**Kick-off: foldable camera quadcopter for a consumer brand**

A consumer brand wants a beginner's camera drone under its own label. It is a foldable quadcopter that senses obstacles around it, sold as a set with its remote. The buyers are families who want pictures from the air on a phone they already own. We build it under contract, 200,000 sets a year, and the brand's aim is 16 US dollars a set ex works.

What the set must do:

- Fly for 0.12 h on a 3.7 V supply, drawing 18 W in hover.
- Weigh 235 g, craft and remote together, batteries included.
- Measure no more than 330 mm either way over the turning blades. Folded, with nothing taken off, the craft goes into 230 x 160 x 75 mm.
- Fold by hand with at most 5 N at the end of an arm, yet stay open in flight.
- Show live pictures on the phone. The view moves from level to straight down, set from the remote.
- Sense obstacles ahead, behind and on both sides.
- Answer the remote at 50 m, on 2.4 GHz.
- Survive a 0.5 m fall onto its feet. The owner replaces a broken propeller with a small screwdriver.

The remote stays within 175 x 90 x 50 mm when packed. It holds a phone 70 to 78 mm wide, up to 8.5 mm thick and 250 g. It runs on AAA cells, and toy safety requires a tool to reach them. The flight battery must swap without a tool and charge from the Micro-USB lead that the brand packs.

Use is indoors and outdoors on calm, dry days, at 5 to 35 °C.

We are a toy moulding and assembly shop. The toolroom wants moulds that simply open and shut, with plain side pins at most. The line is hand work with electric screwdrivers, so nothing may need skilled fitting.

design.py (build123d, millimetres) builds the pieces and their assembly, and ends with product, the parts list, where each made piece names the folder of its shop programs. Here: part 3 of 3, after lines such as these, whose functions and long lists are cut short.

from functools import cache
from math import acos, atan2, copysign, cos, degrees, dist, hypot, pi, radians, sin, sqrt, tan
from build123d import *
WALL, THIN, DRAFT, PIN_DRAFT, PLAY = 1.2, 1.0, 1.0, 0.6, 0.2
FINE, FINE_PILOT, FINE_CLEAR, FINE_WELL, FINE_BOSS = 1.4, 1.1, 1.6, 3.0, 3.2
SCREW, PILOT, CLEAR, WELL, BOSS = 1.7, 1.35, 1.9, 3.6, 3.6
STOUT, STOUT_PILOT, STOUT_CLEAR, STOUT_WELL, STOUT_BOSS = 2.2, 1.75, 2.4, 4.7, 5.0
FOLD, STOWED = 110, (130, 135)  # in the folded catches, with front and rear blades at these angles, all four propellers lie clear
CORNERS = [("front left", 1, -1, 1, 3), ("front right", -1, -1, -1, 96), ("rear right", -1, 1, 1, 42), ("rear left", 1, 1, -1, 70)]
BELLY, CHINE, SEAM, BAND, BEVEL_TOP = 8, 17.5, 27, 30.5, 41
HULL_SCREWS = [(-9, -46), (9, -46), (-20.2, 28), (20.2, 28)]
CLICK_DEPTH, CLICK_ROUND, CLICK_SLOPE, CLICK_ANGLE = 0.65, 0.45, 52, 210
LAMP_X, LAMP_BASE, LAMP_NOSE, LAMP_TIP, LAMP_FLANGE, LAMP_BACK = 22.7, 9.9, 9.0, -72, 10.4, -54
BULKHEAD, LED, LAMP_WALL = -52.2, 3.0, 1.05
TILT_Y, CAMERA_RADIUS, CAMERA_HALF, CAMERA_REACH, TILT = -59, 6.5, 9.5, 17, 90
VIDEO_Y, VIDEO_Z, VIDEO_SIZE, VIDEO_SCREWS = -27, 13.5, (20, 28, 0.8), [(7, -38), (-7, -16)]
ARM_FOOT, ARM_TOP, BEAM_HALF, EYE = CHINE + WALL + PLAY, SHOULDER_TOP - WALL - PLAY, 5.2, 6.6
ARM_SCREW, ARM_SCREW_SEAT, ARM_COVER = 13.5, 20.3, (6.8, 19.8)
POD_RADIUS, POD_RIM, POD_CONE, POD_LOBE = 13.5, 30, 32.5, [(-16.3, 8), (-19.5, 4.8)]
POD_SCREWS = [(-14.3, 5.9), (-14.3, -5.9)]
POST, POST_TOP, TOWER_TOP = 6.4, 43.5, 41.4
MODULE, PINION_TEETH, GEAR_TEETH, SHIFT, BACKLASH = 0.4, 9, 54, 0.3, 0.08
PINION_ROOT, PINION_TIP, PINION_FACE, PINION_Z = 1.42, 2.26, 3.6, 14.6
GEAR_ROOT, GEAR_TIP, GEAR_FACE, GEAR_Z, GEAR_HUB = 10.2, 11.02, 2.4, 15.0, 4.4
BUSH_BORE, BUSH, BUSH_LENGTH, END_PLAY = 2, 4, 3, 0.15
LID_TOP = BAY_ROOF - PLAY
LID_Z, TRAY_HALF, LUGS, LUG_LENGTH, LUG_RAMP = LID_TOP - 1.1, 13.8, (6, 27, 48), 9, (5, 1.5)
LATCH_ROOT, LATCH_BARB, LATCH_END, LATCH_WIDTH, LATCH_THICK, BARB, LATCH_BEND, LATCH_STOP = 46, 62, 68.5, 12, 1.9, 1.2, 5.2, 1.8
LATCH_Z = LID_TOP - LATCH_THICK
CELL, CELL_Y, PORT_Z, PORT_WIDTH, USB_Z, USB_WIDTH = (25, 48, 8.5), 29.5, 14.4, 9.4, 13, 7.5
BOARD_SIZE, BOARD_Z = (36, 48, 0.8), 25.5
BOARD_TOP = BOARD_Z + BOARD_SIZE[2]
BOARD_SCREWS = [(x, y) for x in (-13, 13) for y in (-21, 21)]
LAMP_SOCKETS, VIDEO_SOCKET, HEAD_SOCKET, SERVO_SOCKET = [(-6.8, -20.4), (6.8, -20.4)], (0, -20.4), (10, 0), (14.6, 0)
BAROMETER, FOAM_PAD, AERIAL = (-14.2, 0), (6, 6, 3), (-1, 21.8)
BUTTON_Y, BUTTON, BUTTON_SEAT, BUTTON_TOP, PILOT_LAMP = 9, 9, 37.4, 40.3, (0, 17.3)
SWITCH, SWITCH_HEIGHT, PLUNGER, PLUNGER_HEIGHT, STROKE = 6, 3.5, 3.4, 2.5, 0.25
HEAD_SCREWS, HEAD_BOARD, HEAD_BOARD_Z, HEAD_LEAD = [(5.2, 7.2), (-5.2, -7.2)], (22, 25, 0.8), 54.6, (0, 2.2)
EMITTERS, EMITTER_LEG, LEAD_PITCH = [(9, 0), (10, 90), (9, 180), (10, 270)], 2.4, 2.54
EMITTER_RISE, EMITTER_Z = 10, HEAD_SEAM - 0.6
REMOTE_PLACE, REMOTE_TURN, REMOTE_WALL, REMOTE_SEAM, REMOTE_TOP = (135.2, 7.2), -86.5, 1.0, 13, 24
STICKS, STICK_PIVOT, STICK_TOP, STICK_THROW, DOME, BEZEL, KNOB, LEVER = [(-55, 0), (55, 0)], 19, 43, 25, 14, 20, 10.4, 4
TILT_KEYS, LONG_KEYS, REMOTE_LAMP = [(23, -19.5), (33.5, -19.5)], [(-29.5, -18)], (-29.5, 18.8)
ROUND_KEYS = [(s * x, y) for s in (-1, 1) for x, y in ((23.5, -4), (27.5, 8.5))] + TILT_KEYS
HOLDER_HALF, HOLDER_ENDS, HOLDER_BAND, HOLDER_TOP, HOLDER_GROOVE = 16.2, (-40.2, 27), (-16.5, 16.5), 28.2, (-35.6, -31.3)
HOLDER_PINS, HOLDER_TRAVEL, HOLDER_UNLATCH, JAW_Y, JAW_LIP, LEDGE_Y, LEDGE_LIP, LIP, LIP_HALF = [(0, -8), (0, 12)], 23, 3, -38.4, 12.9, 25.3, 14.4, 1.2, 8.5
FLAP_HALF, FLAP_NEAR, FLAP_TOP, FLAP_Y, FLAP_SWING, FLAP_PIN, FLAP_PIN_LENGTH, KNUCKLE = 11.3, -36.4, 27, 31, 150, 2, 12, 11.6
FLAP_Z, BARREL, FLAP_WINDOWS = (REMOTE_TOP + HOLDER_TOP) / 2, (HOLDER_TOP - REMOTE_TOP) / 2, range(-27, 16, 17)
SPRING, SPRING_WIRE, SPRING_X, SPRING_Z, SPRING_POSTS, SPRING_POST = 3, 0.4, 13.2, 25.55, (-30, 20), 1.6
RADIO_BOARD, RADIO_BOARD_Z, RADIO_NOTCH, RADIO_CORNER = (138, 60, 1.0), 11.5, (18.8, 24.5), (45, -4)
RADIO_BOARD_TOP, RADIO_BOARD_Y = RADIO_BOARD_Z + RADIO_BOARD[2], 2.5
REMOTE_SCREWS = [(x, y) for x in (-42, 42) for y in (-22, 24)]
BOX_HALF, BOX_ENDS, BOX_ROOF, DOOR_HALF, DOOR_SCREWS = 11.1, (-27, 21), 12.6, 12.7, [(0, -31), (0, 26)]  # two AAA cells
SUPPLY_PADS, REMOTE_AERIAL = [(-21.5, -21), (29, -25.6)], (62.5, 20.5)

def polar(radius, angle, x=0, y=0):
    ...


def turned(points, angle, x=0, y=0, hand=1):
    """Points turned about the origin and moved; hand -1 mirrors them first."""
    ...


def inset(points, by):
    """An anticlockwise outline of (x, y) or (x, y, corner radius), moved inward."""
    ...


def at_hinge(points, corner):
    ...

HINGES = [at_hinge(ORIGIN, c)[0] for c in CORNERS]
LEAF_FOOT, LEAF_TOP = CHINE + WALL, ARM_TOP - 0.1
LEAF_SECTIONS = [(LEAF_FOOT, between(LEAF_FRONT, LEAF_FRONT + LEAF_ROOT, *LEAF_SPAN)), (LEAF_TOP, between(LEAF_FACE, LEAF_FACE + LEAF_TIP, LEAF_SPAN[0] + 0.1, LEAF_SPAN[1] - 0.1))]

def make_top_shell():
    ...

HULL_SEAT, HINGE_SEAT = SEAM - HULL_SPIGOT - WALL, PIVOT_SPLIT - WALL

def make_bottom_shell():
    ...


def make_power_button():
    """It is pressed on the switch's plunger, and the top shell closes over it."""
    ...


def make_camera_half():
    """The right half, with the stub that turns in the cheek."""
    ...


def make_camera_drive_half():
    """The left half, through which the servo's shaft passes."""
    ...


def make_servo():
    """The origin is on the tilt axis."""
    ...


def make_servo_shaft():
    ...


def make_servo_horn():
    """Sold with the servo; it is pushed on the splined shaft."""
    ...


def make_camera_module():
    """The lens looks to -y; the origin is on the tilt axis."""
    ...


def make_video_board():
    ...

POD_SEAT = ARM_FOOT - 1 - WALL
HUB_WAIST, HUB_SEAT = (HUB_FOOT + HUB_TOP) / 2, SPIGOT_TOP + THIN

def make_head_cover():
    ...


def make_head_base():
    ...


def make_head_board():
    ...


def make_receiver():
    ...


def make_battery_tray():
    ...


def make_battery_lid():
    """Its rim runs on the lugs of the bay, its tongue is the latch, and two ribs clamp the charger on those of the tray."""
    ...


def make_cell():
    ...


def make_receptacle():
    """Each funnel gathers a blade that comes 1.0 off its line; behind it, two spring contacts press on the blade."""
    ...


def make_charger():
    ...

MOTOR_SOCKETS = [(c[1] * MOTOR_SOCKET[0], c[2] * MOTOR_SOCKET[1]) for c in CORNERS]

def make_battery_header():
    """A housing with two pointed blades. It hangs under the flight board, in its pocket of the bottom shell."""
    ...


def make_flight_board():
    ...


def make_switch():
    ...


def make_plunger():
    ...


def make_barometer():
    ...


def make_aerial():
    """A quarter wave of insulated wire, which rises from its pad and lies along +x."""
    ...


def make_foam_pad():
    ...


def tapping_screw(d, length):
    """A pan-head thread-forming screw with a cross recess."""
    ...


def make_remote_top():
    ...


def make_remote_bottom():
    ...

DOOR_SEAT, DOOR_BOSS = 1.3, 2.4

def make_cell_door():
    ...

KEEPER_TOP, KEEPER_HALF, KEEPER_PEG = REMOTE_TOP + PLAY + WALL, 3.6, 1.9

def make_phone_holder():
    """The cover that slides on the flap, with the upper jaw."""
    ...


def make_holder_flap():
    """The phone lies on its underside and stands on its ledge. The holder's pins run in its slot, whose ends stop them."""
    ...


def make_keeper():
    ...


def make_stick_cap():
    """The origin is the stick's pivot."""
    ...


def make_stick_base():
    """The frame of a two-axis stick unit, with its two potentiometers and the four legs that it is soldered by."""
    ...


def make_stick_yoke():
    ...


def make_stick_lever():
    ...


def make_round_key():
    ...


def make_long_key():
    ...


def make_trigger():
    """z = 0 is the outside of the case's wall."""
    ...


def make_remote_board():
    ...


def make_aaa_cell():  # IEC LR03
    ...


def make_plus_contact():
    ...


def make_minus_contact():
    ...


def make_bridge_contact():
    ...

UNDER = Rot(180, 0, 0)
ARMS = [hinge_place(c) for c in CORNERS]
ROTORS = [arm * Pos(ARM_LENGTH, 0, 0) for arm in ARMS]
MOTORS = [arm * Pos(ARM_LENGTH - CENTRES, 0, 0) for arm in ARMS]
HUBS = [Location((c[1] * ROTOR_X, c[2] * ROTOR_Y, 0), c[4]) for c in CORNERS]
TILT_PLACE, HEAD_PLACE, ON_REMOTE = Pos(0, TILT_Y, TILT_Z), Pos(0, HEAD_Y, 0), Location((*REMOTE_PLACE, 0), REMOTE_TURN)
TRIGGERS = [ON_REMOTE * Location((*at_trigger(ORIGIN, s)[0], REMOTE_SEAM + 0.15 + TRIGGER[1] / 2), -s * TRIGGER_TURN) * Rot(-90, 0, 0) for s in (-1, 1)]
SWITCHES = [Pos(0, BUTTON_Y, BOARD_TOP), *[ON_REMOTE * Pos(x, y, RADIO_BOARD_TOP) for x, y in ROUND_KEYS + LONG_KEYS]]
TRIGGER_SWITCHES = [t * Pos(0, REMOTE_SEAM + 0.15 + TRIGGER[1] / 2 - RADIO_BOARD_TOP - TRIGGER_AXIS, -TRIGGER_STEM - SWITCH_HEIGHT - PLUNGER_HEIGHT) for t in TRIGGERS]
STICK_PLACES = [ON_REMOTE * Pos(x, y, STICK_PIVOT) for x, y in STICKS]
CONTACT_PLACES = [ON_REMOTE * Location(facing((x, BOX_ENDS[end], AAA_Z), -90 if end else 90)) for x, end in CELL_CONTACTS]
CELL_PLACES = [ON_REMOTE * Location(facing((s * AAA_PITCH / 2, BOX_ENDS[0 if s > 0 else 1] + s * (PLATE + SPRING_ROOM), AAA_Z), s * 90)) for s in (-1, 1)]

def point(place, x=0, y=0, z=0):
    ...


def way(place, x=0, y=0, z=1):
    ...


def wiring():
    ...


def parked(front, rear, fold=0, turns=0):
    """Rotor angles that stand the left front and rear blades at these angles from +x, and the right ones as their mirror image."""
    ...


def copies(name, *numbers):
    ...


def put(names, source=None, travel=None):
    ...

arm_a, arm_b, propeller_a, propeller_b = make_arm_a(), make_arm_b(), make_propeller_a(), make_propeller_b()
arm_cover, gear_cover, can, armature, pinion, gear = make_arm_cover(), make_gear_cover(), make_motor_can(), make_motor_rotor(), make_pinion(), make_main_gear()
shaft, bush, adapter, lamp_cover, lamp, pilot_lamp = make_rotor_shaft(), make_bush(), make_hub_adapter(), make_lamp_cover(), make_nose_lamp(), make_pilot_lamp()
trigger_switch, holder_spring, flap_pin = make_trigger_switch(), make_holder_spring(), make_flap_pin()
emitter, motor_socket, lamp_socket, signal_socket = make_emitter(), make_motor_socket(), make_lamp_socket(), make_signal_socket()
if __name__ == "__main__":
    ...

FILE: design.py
    switch, plunger, round_key, long_cap, trigger, aaa = make_switch(), make_plunger(), make_round_key(), make_long_key(), make_trigger(), make_aaa_cell()
    stick_base, stick_yoke, stick_lever, stick_cap, aerial = make_stick_base(), make_stick_yoke(), make_stick_lever(), make_stick_cap(), make_aerial()
    assembly = Compound(children=[
        Location() * make_bottom_shell(),  # Bottom shell-1
        Location() * make_top_shell(),  # Top shell-1
        *[arm * arm_a for arm in ARMS[::2]],  # Arm A
        *[arm * arm_b for arm in ARMS[1::2]],  # Arm B
        *[arm * arm_cover for arm in ARMS],  # Arm cover
        *[rotor * gear_cover for rotor in ROTORS],  # Gear cover
        *[motor * can for motor in MOTORS],  # Motor
        *[motor * armature for motor in MOTORS],  # Motor rotor
        *[motor * Pos(0, 0, PINION_Z) * pinion for motor in MOTORS],  # Pinion
        *[rotor * Location((0, 0, GEAR_Z), 180 / GEAR_TEETH) * gear for rotor in ROTORS],  # Main gear
        *[rotor * Pos(0, 0, GEAR_Z) * shaft for rotor in ROTORS],  # Rotor shaft
        *[rotor * Pos(0, 0, z) * bush for rotor in ROTORS for z in (ARM_FOOT, POST_TOP - BUSH_LENGTH)],  # Bush
        *[hub * adapter for hub in HUBS],  # Hub adapter
        *[hub * propeller_a for hub in HUBS[::2]],  # Propeller A
        *[hub * propeller_b for hub in HUBS[1::2]],  # Propeller B
        *[hub * Pos(0, 0, HUB_SEAT) * tapping_screw(SCREW, 5) for hub in HUBS],  # Propeller screw
        *[rotor * Pos(x, y, POD_SEAT) * UNDER * tapping_screw(FINE, 5) for rotor in ROTORS for x, y in POD_SCREWS],  # Pod screw
        *[arm * Pos(ARM_SCREW, 0, ARM_SCREW_SEAT) * UNDER * tapping_screw(FINE, 5) for arm in ARMS],  # Arm screw
        *[Pos(x, y, HINGE_SEAT) * UNDER * tapping_screw(SCREW, 6) for x, y in HINGES],  # Hinge screw
        *[Pos(x, y, HULL_SEAT) * UNDER * tapping_screw(SCREW, 6) for x, y in HULL_SCREWS],  # Hull screw
        *[Pos(s * LAMP_X, LAMP_BACK, SEAM) * Rot(90, 0, 0) * lamp_cover for s in (-1, 1)],  # Lamp cover
        *[Pos(s * LAMP_X, BULKHEAD + 1, SEAM) * Rot(90, 0, 0) * lamp for s in (-1, 1)],  # Nose lamp
        TILT_PLACE * Rot(0, -90, 0) * make_camera_half(),  # Camera half-1
        TILT_PLACE * Rot(0, 90, 0) * make_camera_drive_half(),  # Camera drive half-1
        TILT_PLACE * make_camera_module(),  # Camera module-1
        TILT_PLACE * make_servo(),  # Servo-1
        TILT_PLACE * make_servo_shaft(),  # Servo shaft-1
        TILT_PLACE * make_servo_horn(),  # Servo horn-1
        Pos(0, VIDEO_Y, VIDEO_Z) * make_video_board(),  # Video board-1
        Pos(0, 0, BOARD_Z) * make_flight_board(),  # Flight board-1
        *[*[Pos(x, y, BOARD_TOP) * tapping_screw(FINE, 4) for x, y in BOARD_SCREWS], *[Pos(x, y, VIDEO_Z + VIDEO_SIZE[2]) * tapping_screw(FINE, 4) for x, y in VIDEO_SCREWS]],  # Board screw
        Location() * make_battery_header(),  # Battery header-1
        *[Pos(x, y, BOARD_TOP) * motor_socket for x, y in MOTOR_SOCKETS],  # Motor socket
        *[Pos(x, y, BOARD_TOP) * lamp_socket for x, y in LAMP_SOCKETS],  # Lamp socket
        *[Location((*spot, BOARD_TOP), angle) * signal_socket for spot, angle in ((VIDEO_SOCKET, 0), (HEAD_SOCKET, 90), (SERVO_SOCKET, 90))],  # Signal socket
        Pos(*BAROMETER, BOARD_TOP) * make_barometer(),  # Barometer-1
        Pos(*BAROMETER, BOARD_TOP) * make_foam_pad(),  # Foam pad-1
        *[place * aerial for place in (Location((*AERIAL, BOARD_TOP), 90), ON_REMOTE * Location((*REMOTE_AERIAL, RADIO_BOARD_TOP), 180))],  # Aerial
        *[place * switch for place in SWITCHES],  # Switch
        *[place * plunger for place in SWITCHES],  # Plunger
        *[place * trigger_switch for place in TRIGGER_SWITCHES],  # Trigger switch
        *[place * plunger for place in TRIGGER_SWITCHES],  # Trigger plunger
        *[place * pilot_lamp for place in (Pos(*PILOT_LAMP, BOARD_TOP), ON_REMOTE * Pos(*REMOTE_LAMP, RADIO_BOARD_TOP))],  # Pilot lamp
        Pos(0, BUTTON_Y, 0) * make_power_button(),  # Power button-1
        HEAD_PLACE * make_head_base(),  # Head base-1
        HEAD_PLACE * make_head_cover(),  # Head cover-1
        HEAD_PLACE * Pos(0, 0, HEAD_BOARD_Z) * make_head_board(),  # Head board-1
        *[HEAD_PLACE * Rot(0, 0, angle) * Pos(reach, 0, EMITTER_Z) * emitter for reach, angle in EMITTERS],  # Emitter
        HEAD_PLACE * make_receiver(),  # Receiver-1
        *[HEAD_PLACE * Pos(x, y, BUTTON_SEAT + 0.6) * UNDER * tapping_screw(SCREW, 8) for x, y in HEAD_SCREWS],  # Head screw
        Location() * make_battery_tray(),  # Battery tray-1

        Location() * make_battery_lid(),  # Battery lid-1
        Pos(0, CELL_Y, BELLY + THIN) * make_cell(),  # Cell-1
        Location() * make_receptacle(),  # Receptacle-1
        Location() * make_charger(),  # Charger-1
        ON_REMOTE * make_remote_bottom(),  # Remote bottom-1
        ON_REMOTE * make_remote_top(),  # Remote top-1
        ON_REMOTE * Pos(0, 0, RADIO_BOARD_Z) * make_remote_board(),  # Remote board-1
        *[ON_REMOTE * Pos(x, y, RADIO_BOARD_Z - WALL) * UNDER * tapping_screw(STOUT, 9.5) for x, y in REMOTE_SCREWS],  # Remote screw
        *[place * stick_base for place in STICK_PLACES],  # Stick unit
        *[place * stick_yoke for place in STICK_PLACES],  # Stick yoke
        *[place * stick_lever for place in STICK_PLACES],  # Stick lever
        *[place * stick_cap for place in STICK_PLACES],  # Stick cap
        *[ON_REMOTE * Pos(x, y, 0) * round_key for x, y in ROUND_KEYS],  # Round key
        *[ON_REMOTE * Pos(x, y, 0) * long_cap for x, y in LONG_KEYS],  # Long key
        *[place * trigger for place in TRIGGERS],  # Trigger
        ON_REMOTE * make_phone_holder(),  # Phone holder-1
        ON_REMOTE * Pos(0, 0, KEEPER_TOP - WALL) * make_keeper(),  # Keeper-1
        ON_REMOTE * make_holder_flap(),  # Holder flap-1
        *[ON_REMOTE * Pos(s * SPRING_X, 0, SPRING_Z) * holder_spring for s in (-1, 1)],  # Holder spring
        *[ON_REMOTE * Pos(s * HOLDER_HALF, FLAP_Y, FLAP_Z) * Rot(0, -s * 90, 0) * flap_pin for s in (-1, 1)],  # Flap pin
        CONTACT_PLACES[0] * make_plus_contact(),  # Plus contact-1
        CONTACT_PLACES[1] * make_bridge_contact(),  # Far bridge-1
        CONTACT_PLACES[2] * make_minus_contact(),  # Minus contact-1
        *[place * aaa for place in CELL_PLACES],  # Dry cell
        ON_REMOTE * make_cell_door(),  # Cell door-1
        *[ON_REMOTE * Pos(x, y, DOOR_SEAT) * UNDER * tapping_screw(FINE, 5) for x, y in DOOR_SCREWS],  # Door screw
    ])

    UP, DOWN, LEFT, BLACK = [0, 0, 1], [0, 0, -1], [1, 0, 0], "#29282c plastic"
    moulded = lambda name, material="ABS", finish=BLACK: {name: {"folder": name.lower().replace(" ", "_"), "material": material, "finish": finish}}
    bought = lambda name, what, grams, finish, **more: {name: {"bought": what, "grams": grams, "finish": finish, **more}}
    pieces = {}
    for entry in [
        *map(moulded, ("Bottom shell", "Top shell", "Arm A", "Arm B", "Arm cover", "Camera half", "Camera drive half", "Power button", "Head base", "Head cover", "Battery tray", "Battery lid",
                       "Remote bottom", "Remote top", "Stick cap", "Round key", "Long key", "Trigger", "Phone holder", "Holder flap", "Keeper", "Cell door")),
        moulded("Propeller A", "PP", "#38383d plastic"), moulded("Propeller B", "PP", "#38383d plastic"),
        moulded("Gear cover", "ABS", "#46464a plastic"), moulded("Lamp cover", "ABS", "#1c1c22 plastic"),
        moulded("Main gear", "acetal (POM)", "white plastic"), moulded("Hub adapter", "acetal (POM)"),
        moulded("Rotor shaft", "stainless steel 304", "stainless steel"), moulded("Foam pad", "foam", "black foam"),
        *[moulded(name, "FR4", "green plastic") for name in ("Flight board", "Head board", "Remote board")],
        *[bought(part, "coreless DC motor 8520 with 9-tooth pinion, leads and plug, 3.7 V 7 W, 53000 rpm idle", grams, finish)
          for part, grams, finish in (("Motor", 4.3, "steel"), ("Motor rotor", 0.9, "copper"), ("Pinion", 0.04, "white plastic"))],
        bought("Bush", "sintered bronze bush 2 x 4 x 3", 0.2, "bronze", material="sintered bronze"),
        bought("Camera module", "CMOS camera module 720p with lens and ribbon, 3.3 V 0.2 W", 0.8, "black plastic"),
        *[bought(part, "sub-micro servo 1.7 g with lead and plug, 120 degrees of travel, 3.7 V 0.5 W, 7 mN m at stall", grams, "black plastic") for part, grams in (("Servo", 1.6), ("Servo shaft", 0.1))],
        bought("Servo horn", "single-arm horn for a 2.8 mm spline", 0.05, "white plastic"),
        bought("Video board", "Wi-Fi video module with optical-flow lens, lead and plug, 3.7 V 0.9 W", 2.6, "blue plastic"),
        # Each socket is listed with the plug drawn in it; that plug comes fitted to the leads of its motor, nose lamp, servo or board.
        bought("Motor socket", "JST PH socket and plug, 2 poles, 2 A", 0.2, "white plastic"), bought("Lamp socket", "PicoBlade socket and plug, 2 poles, 1 A", 0.1, "white plastic"),
        bought("Signal socket", "PicoBlade socket and plug, 3 poles, 1 A", 0.1, "white plastic"), bought("Barometer", "pressure sensor BMP280", 0.01, "steel"),
        bought("Aerial", "quarter-wave wire aerial, 2.4 GHz, 31 mm", 0.04, "white plastic"),
        bought("Switch", "tactile switch 6 x 6 x 6, 1.6 N", 0.2, "black plastic"), bought("Plunger", "tactile switch 6 x 6 x 6, 1.6 N", 0.05, "black plastic"),
        *[bought(f"Trigger {part}", "right-angle tactile switch 6 x 6 with bracket, 1.6 N", grams, "black plastic") for part, grams in (("switch", 0.35), ("plunger", 0.05))],
        bought("Pilot lamp", "red LED 3 mm on a spacer, 2 V 5 mA 0.01 W", 0.15, "red plastic"),
        bought("Emitter", "infrared LED 3 mm, 940 nm, 1.3 V 20 mA 0.03 W, leads formed", 0.1, "#3a3550 plastic"), bought("Receiver", "infrared receiver 38 kHz, 5 mm dome", 0.3, "#141418 plastic"),
        bought("Cell", "lithium polymer pouch cell 852548, 3.7 V 900 mAh 20 C, with thermistor, wired to its charger and receptacle", 21, "aluminium"),
        bought("Receptacle", "blade receptacle, 2 poles, 10 A", 0.6, "black plastic"), bought("Battery header", "housed blade header, 2 poles, 10 A", 0.9, "black plastic"),
        bought("Charger", "1S protection and charging module with Micro-USB socket, 10 A", 0.8, "steel"),
        *[bought(f"Stick {part}", "two-axis joystick unit 10 k, spring centred", grams, "steel") for part, grams in (("unit", 4), ("yoke", 0.4), ("lever", 0.6))],
        bought("Plus contact", "AAA battery contact, stud, with 2.8 x 0.5 tab", 0.45, "nickel", material="spring steel"),
        bought("Minus contact", "AAA battery contact, conical spring 7 mm free, with 2.8 x 0.5 tab", 0.5, "nickel", material="spring steel", flexible=True),
        bought("Far bridge", "AAA battery contact, spring 7 mm free and stud", 0.9, "nickel", material="spring steel", flexible=True),
        bought("Holder spring", "extension spring 0.4 x 3, free length 42 inside the hooks, 0.16 N/mm, initial tension 1.5 N", 0.7, "steel", material="spring steel", flexible=True),
        bought("Flap pin", f"knurled hinge pin {FLAP_PIN} x {FLAP_PIN_LENGTH}", 0.3, "blackened steel", material="steel"),
        {"Nose lamp": {"bought": "LED 3", "finish": "clear"}, "Dry cell": {"bought": "CELL AAA", "grams": 11.5}},
        *[{f"{name} screw": {"bought": f"TAPPING {d}x{length}", "finish": "blackened steel"}} for name, d, length in (
            ("Propeller", SCREW, 5), ("Pod", FINE, 5), ("Arm", FINE, 5), ("Hinge", SCREW, 6), ("Hull", SCREW, 6), ("Board", FINE, 4), ("Head", SCREW, 8), ("Remote", STOUT, 9.5), ("Door", FINE, 5))],
    ]:
        pieces.update(entry)

    bodies, joins, joints, stops, couples, drives, limbs, followers, order = {"frame": ["Bottom shell-1"]}, [], [], [], [], [], [], [], []
    for n, corner in enumerate(CORNERS, 1):
        name, hand = corner[0], corner[3]
        arm, propeller = (f"{piece} {'A' if hand > 0 else 'B'}-{(n + 1) // 2}" for piece in ("Arm", "Propeller"))
        bushes, pod_screws = copies("Bush", 2 * n - 1, 2 * n), copies("Pod screw", 2 * n - 1, 2 * n)
        bodies[f"{name} arm"] = [arm, f"Arm cover-{n}", f"Gear cover-{n}", f"Motor-{n}", f"Arm screw-{n}", *bushes, *pod_screws]
        bodies[f"{name} propeller"] = [propeller, f"Rotor shaft-{n}", f"Main gear-{n}", f"Hub adapter-{n}", f"Propeller screw-{n}"]
        bodies[f"{name} armature"] = [f"Motor rotor-{n}", f"Pinion-{n}"]
        joins += [[b, arm, "press"] for b in (*bushes, f"Motor-{n}")] + [[f"Main gear-{n}", f"Rotor shaft-{n}", "press"], [f"Hub adapter-{n}", f"Rotor shaft-{n}", "press"]]
        # The blades are turned clear by hand before an arm is folded.
        joints += [{"name": f"{name} fold", "type": "hinge", "on": "frame", "moves": f"{name} arm", "at": point(ARMS[n - 1], z=SEAM), "axis": [0, 0, hand], "range": [0, FOLD],
                    "holds_by": ["Bottom shell-1", arm], "after": parked(-30, 0) if corner[2] < 0 else parked(0, 50)},
                   {"name": f"{name} rotor", "type": "hinge", "on": f"{name} arm", "moves": f"{name} propeller", "at": point(ROTORS[n - 1], z=POD_RIM), "axis": [0, 0, -hand]},
                   {"name": f"{name} motor", "type": "hinge", "on": f"{name} arm", "moves": f"{name} armature", "at": point(MOTORS[n - 1], z=POD_RIM), "axis": [0, 0, -hand]}]
        stops += [{"joint": f"{name} fold", "at": at, "between": [arm, "Bottom shell-1"]} for at in (0, FOLD)]
        couples.append({"follows": f"{name} motor", "drive": f"{name} rotor", "ratio": -GEAR_TEETH / PINION_TEETH, "between": [f"Pinion-{n}", f"Main gear-{n}"]})
        # The motor gives 0.67 mN m an ampere over 0.2 A idle: 0.8 mN m rated and 1.2 at its 2 A limit, through 6:1 at 90 per cent. Hover takes 4.0 mN m and 1.3 A at 5,100 rpm.
        # At 3.7 V, less the drop in cell, contacts, leads and winding, the rotors reach 6,100 rpm and lift 1.4 times the craft; 1.6 times on a full cell and 1.3 at 3.5 V.
        drives.append({"joint": f"{name} rotor", "by": [f"Motor-{n}", f"Motor rotor-{n}"], "rated": 0.0043, "peak": 0.0065, "speed": 36600})
        xs, ys, _ = zip(*at_hinge(turned(inset(LEAF_SECTIONS[0][1], -0.1), CLICK_ANGLE), corner))
        limbs.append({"name": f"{name} click", "of": "Bottom shell-1", "box": [[min(xs), min(ys), LEAF_FOOT + 0.3], [max(xs), max(ys), ARM_TOP]], "at": [sum(xs) / 4, sum(ys) / 4, LEAF_FOOT + 0.3],
                      "axis": way(ARMS[n - 1], *polar(1, hand * CLICK_ANGLE + 90), 0), "range": [0, 4.8]})
        followers.append({"joint": f"{name} click", "between": [f"{name} click", arm], "toward": -1})
        order += [{"group": f"motor {n}", "steps": [put([f"Motor-{n}", f"Motor rotor-{n}", f"Pinion-{n}"])]},
                  {"group": f"spindle {n}", "steps": [put(f"Rotor shaft-{n}"), put(f"Main gear-{n}", UP, 35)]},
                  {"group": f"arm {n}", "steps": [put(arm), put(bushes[0], DOWN, 6), put(bushes[1], UP, 6), put(f"@motor {n}", DOWN, 25), put(f"@spindle {n}", DOWN, 35), put(f"Hub adapter-{n}", UP, 8),
                                                  put(f"Gear cover-{n}", DOWN, 10), put(pod_screws, DOWN, 12), put(f"Arm cover-{n}", DOWN, 6), put(f"Arm screw-{n}", DOWN, 10)]}]

    bodies["camera"] = ["Camera half-1", "Camera drive half-1", "Camera module-1", "Servo-1"]
    bodies["battery"] = ["Battery tray-1", "Battery lid-1", "Cell-1", "Receptacle-1", "Charger-1"]
    contacts, keys = ["Plus contact-1", "Far bridge-1", "Minus contact-1"], [*copies("Round key", *range(1, len(ROUND_KEYS) + 1)), "Long key-1", *copies("Trigger", 1, 2)]
    switches = [[f"Switch-{n}", f"Plunger-{n}"] for n in range(1, len(SWITCHES) + 1)] + [[f"Trigger switch-{n}", f"Trigger plunger-{n}"] for n in (1, 2)]
    bodies["remote"] = ["Remote bottom-1", "Remote top-1", "Remote board-1", "Cell door-1", *contacts, *copies("Remote screw", 1, 2, 3, 4), *copies("Stick unit", 1, 2), *[case for case, _ in switches[1:]],
                        *copies("Dry cell", 1, 2), *copies("Door screw", 1, 2), "Aerial-2", "Pilot lamp-2"]
    bodies["flap"], bodies["holder"] = ["Holder flap-1", *copies("Holder spring", 1, 2), *copies("Flap pin", 1, 2)], ["Phone holder-1", "Keeper-1"]
    joints += [{"name": "camera tilt", "type": "hinge", "on": "frame", "moves": "camera", "at": point(TILT_PLACE), "axis": [1, 0, 0], "range": [0, TILT]},
               {"name": "battery slide", "type": "slide", "on": "frame", "moves": "battery", "at": [0, CELL_Y, LID_Z], "axis": [0, 1, 0], "range": [0, 70], "comes_out": True, "after": {"latch": LATCH_BEND}},
               {"name": "remote away", "type": "slide", "on": "frame", "moves": "remote", "at": point(ON_REMOTE), "axis": [1, 0, 0], "range": [0, 60], "loose": True},
               # Shut, the flap is latched by the jaw's lip; open, it lies 60 degrees past centre on its stop, where the phone's weight keeps it.
               {"name": "holder flap", "type": "hinge", "on": "remote", "moves": "flap", "at": point(ON_REMOTE, 0, FLAP_Y, FLAP_Z), "axis": way(ON_REMOTE, -1, 0, 0), "range": [0, FLAP_SWING],
                "holds_by": "hand", "after": {"holder slide": HOLDER_UNLATCH}},
               {"name": "holder slide", "type": "slide", "on": "flap", "moves": "holder", "at": point(ON_REMOTE, z=REMOTE_TOP), "axis": way(ON_REMOTE, 0, -1, 0), "range": [0, HOLDER_TRAVEL]}]
    drives.append({"joint": "camera tilt", "by": ["Servo-1", "Servo shaft-1"], "rated": 0.003, "peak": 0.007, "speed": 600})
    springs = [{"copy": f"Holder spring-{n}", "from": ["flap", point(ON_REMOTE, s * SPRING_X, SPRING_POSTS[1], SPRING_Z)], "to": ["holder", point(ON_REMOTE, s * SPRING_X, SPRING_POSTS[0], SPRING_Z)]}
               for n, s in ((1, -1), (2, 1))]
    stops += [{"joint": "camera tilt", "at": 0, "between": ["Camera half-1", "Top shell-1"]}, {"joint": "camera tilt", "at": TILT, "between": ["Camera half-1", "Bottom shell-1"]},
              {"joint": "battery slide", "at": 0, "between": ["Battery lid-1", "Bottom shell-1"]},
              *[{"joint": "holder flap", "at": at, "between": ["Holder flap-1", "Remote top-1"]} for at in (0, FLAP_SWING)],
              *[{"joint": "holder slide", "at": at, "between": ["Phone holder-1", "Holder flap-1"]} for at in (0, HOLDER_TRAVEL)]]
    limbs.append({"name": "latch", "of": "Battery lid-1", "box": [[-LATCH_WIDTH / 2 - 0.3, LATCH_ROOT + 0.5, LATCH_Z - 0.2], [LATCH_WIDTH / 2 + 0.3, LATCH_END + 0.5, LID_TOP + 2]],
                  "at": [0, LATCH_ROOT + 0.5, (LATCH_Z + LID_TOP) / 2], "axis": [-1, 0, 0], "range": [0, LATCH_BEND]})
    # Each switch returns its key by its own dome spring.
    for n, (cap, pair, place) in enumerate(zip(["Power button-1", *keys], switches, SWITCHES + TRIGGER_SWITCHES)):
        name = f"key {n}" if n else "power"
        bodies[f"{name} cap"] = [cap, pair[1]]
        joins.append([pair[0], "Remote board-1" if n else "Flight board-1", "solder"])
        joints.append({"name": f"{name} press", "type": "slide", "on": "remote" if n else "frame", "moves": f"{name} cap", "at": point(place, z=SWITCH_HEIGHT), "axis": way(place, z=-1), "range": [0, STROKE],
                       "holds_by": pair})
        stops += [{"joint": f"{name} press", "at": at, "between": pair[::-1]} for at in (0, STROKE)]
    # The sticks are not held where they are set: each unit's own springs centre it, and its round gate ends the throw
    for n, name in ((1, "left stick"), (2, "right stick")):
        bodies[f"{name} cap"] = [f"Stick lever-{n}", f"Stick cap-{n}"]
        joins += [[f"Stick cap-{n}", f"Stick lever-{n}", "press"], [f"Stick unit-{n}", "Remote board-1", "solder"]]
        bodies[f"{name} yoke"] = [f"Stick yoke-{n}"]
        swing = {"type": "hinge", "at": point(STICK_PLACES[n - 1]), "range": [-STICK_THROW, STICK_THROW]}
        joints += [{"name": f"{name} forward", "on": "remote", "moves": f"{name} yoke", "axis": way(ON_REMOTE, -1, 0, 0), "holds_by": [f"Stick unit-{n}", f"Stick yoke-{n}"], **swing},
                   {"name": f"{name} sideways", "on": f"{name} yoke", "moves": f"{name} cap", "axis": way(ON_REMOTE, 0, 1, 0), "holds_by": [f"Stick yoke-{n}", f"Stick lever-{n}"], **swing}]
    sockets = [*copies("Motor socket", 1, 2, 3, 4), *copies("Lamp socket", 1, 2), *copies("Signal socket", 1, 2, 3), "Barometer-1", "Aerial-1", "Pilot lamp-1"]
    emitters = [*copies("Emitter", 1, 2, 3, 4), "Receiver-1"]
    joins += [[part, "Flight board-1", "solder"] for part in (*sockets, "Battery header-1")] + [[part, "Head board-1", "solder"] for part in emitters]
    joins += [[part, "Remote bottom-1", "press"] for part in contacts] + [[lamp, "Bottom shell-1", "glue"] for lamp in copies("Nose lamp", 1, 2)]
    joins += [[pin, "Holder flap-1", "press"] for pin in copies("Flap pin", 1, 2)] + [["Power button-1", "Plunger-1", "press"], ["Servo horn-1", "Servo shaft-1", "press"]]
    # Foam and cell are stuck on with adhesive tape. Lid and keeper are welded by ultrasound, with their energy directors left off
    joins += [["Foam pad-1", "Flight board-1", "glue"], ["Camera half-1", "Camera drive half-1", "glue"], ["Battery lid-1", "Battery tray-1", "weld"], ["Keeper-1", "Phone holder-1", "weld"],
              ["Cell-1", "Battery tray-1", "glue"], ["Charger-1", "Battery tray-1", "glue"], ["Receptacle-1", "Battery tray-1", "glue"], ["Aerial-2", "Remote board-1", "solder"], ["Pilot lamp-2", "Remote board-1", "solder"]]
    order += [
        {"group": "camera", "steps": [put("Camera half-1"), put("Camera module-1", LEFT, 12), put(["Servo-1", "Servo shaft-1"], LEFT, 12), put("Camera drive half-1", LEFT, 14), put("Servo horn-1", LEFT, 5)]},
        {"group": "flight board", "steps": [put("Flight board-1"), put(sockets, UP, 10), put(switches[0], UP, 10), put("Battery header-1", DOWN, 6), put("Foam pad-1", UP, 8), put("Power button-1", UP, 10)]},
        {"group": "head board", "steps": [put("Head board-1"), put(emitters, UP, 10)]},
        {"group": "top", "steps": [put("Top shell-1"), put("Head base-1", UP, 10), put("@head board", UP, 12), put("Head cover-1", UP, 28), put(copies("Head screw", 1, 2), DOWN, 25)]},
        {"group": "battery", "steps": [put("Battery tray-1"), put(["Charger-1", "Receptacle-1", "Cell-1"], UP, 15), put("Battery lid-1", UP, 10)]},
        {"group": "remote board", "steps": [put("Remote board-1"), put(["Aerial-2", "Pilot lamp-2"], UP, 10), *[put(pair, UP, 10) for pair in switches[1:]],
                                            *[step for n in (1, 2) for step in (put([f"Stick unit-{n}", f"Stick yoke-{n}", f"Stick lever-{n}"], UP, 10), put(f"Stick cap-{n}", UP, 20))]]},
        {"group": "holder", "steps": [put("Holder flap-1"), put(copies("Holder spring", 1, 2), UP, 6), put("Phone holder-1", UP, 18), put("Keeper-1", DOWN, 16)]},
        {"group": "remote bottom", "steps": [put("Remote bottom-1"), put(contacts, DOWN, 26)]},
        # The remote is built face down in its top, so that keys and board lie in it by their weight until the bottom closes it.
        {"group": "remote", "steps": [put("Remote top-1"), {"put": ["@holder"], "path": [way(ON_REMOTE, 0, -1.5, 0), [0, 0, 20]]},
                                      *[put(f"Flap pin-{n}", way(ON_REMOTE, s, 0, 0), 14) for n, s in ((1, -1), (2, 1))], put(keys, DOWN, 16), put("@remote board", DOWN, 35), put("@remote bottom", DOWN, 15),
                                      put(copies("Remote screw", 1, 2, 3, 4), DOWN, 22), put(copies("Dry cell", 1, 2), DOWN, 15), put("Cell door-1", DOWN, 5), put(copies("Door screw", 1, 2), DOWN, 8)]},
        put("Bottom shell-1"), put("Video board-1", UP, 25), put(copies("Board screw", 5, 6), UP, 20), put("@camera", UP, 20), put(copies("Lamp cover", 1, 2), UP, 15),
        {"put": copies("Nose lamp", 1, 2), "path": [[0, 5.5, 0], [0, 0, 14]]},
        put("@flight board", UP, 18), put(copies("Board screw", 1, 2, 3, 4), UP, 12), *[put(f"@arm {n}", UP, 15) for n in (1, 2, 3, 4)], put("@top", UP, 25),
        put([*copies("Hinge screw", 1, 2, 3, 4), *copies("Hull screw", 1, 2, 3, 4)], DOWN, 25), put([*copies("Propeller A", 1, 2), *copies("Propeller B", 1, 2)], UP, 12),
        put(copies("Propeller screw", 1, 2, 3, 4), UP, 12), put("@battery", [0, 1, 0], 72), put("@remote", [1, 0, 0], 60)]
    all_of = lambda joint, value: {f"{c[0]} {joint}": value for c in CORNERS}

    product = {
        "name": "Folding camera quadcopter with obstacle head and remote", "yearly": 200000, "balances": True, "beside": ["Remote bottom-1"],
        "pieces": pieces, "bodies": bodies, "joins": joins, "joints": joints, "stops": stops, "couples": couples, "drives": drives, "limbs": limbs, "followers": followers, "springs": springs,
        "tools": [{"on": "Camera half-1", "at": point(TILT_PLACE, y=-CAMERA_REACH), "payload_kg": 0}],
        # Rails. VBAT, 3.7 V and 8.6 A at most: cell, two leads, protection module, two leads, receptacle, battery header, flight board. +3V0, 60 mA: the board's regulator.
        # Each motor: a low-side transistor Q1 to Q4 over a 20 milliohm shunt, motor socket 1 to 4, and a pair of AWG 26 leads through the shoulder and the arm.
        # The controller reads each shunt in every pulse and holds the motor to 2 A; one that stays at that limit for 0.3 s with a short pulse is blocked, and all four are cut.
        # Nose lamps (20 mA each): Q5, lamp sockets. VAUX, 3.7 V and 0.5 A, switched by Q6: the video board (0.25 A) and the camera on its ribbon at signal socket 1,
        # the obstacle head (80 mA) at signal socket 2, the tilt servo (0.14 A) at signal socket 3. The cartridge's module cuts the cell off on a short circuit, deep discharge or overcharge.
        # Gyro, barometer, radio, pilot lamp and power switch lie on the board. The controller cuts the four gates on the remote's stop key, a lost link or the power button.
        # Remote: 3 V and 39 mA from two AAA cells, two leads to its board, where a step-up regulator gives 30 mA at 3.3 V; the long key wakes it and puts it to sleep, and the two keys across from it tilt the camera up and down.
        "cables": wiring(),
        "order": order,
        "show": [{"move": {"remote away": 60, "holder slide": HOLDER_UNLATCH}, "seconds": 0.5}, {"move": {"holder flap": FLAP_SWING}, "seconds": 0.6},
                 {"move": {"holder slide": HOLDER_TRAVEL, "power press": STROKE}, "seconds": 0.3}, {"move": {"holder slide": 0, "power press": 0}, "seconds": 0.2}, {"light": True, "seconds": 0.2},
                 {"move": {**all_of("rotor", 1440), "camera tilt": TILT, "left stick forward": 15, "right stick sideways": 15}, "seconds": 2.2, "steady": True},
                 {"move": {**parked(*STOWED, 0, 5), "camera tilt": 0, "left stick forward": 0, "right stick sideways": 0}, "seconds": 0.8},
                 {"move": {**all_of("fold", FOLD), **parked(*STOWED, FOLD, 5)}, "seconds": 1.1}, {"move": {**all_of("fold", 0), **parked(*STOWED, 0, 5)}, "seconds": 1.1}],
        "spec": {"grams": 235, "volts": 3.7, "watts": 18, "run_hours": 0.12},
    }
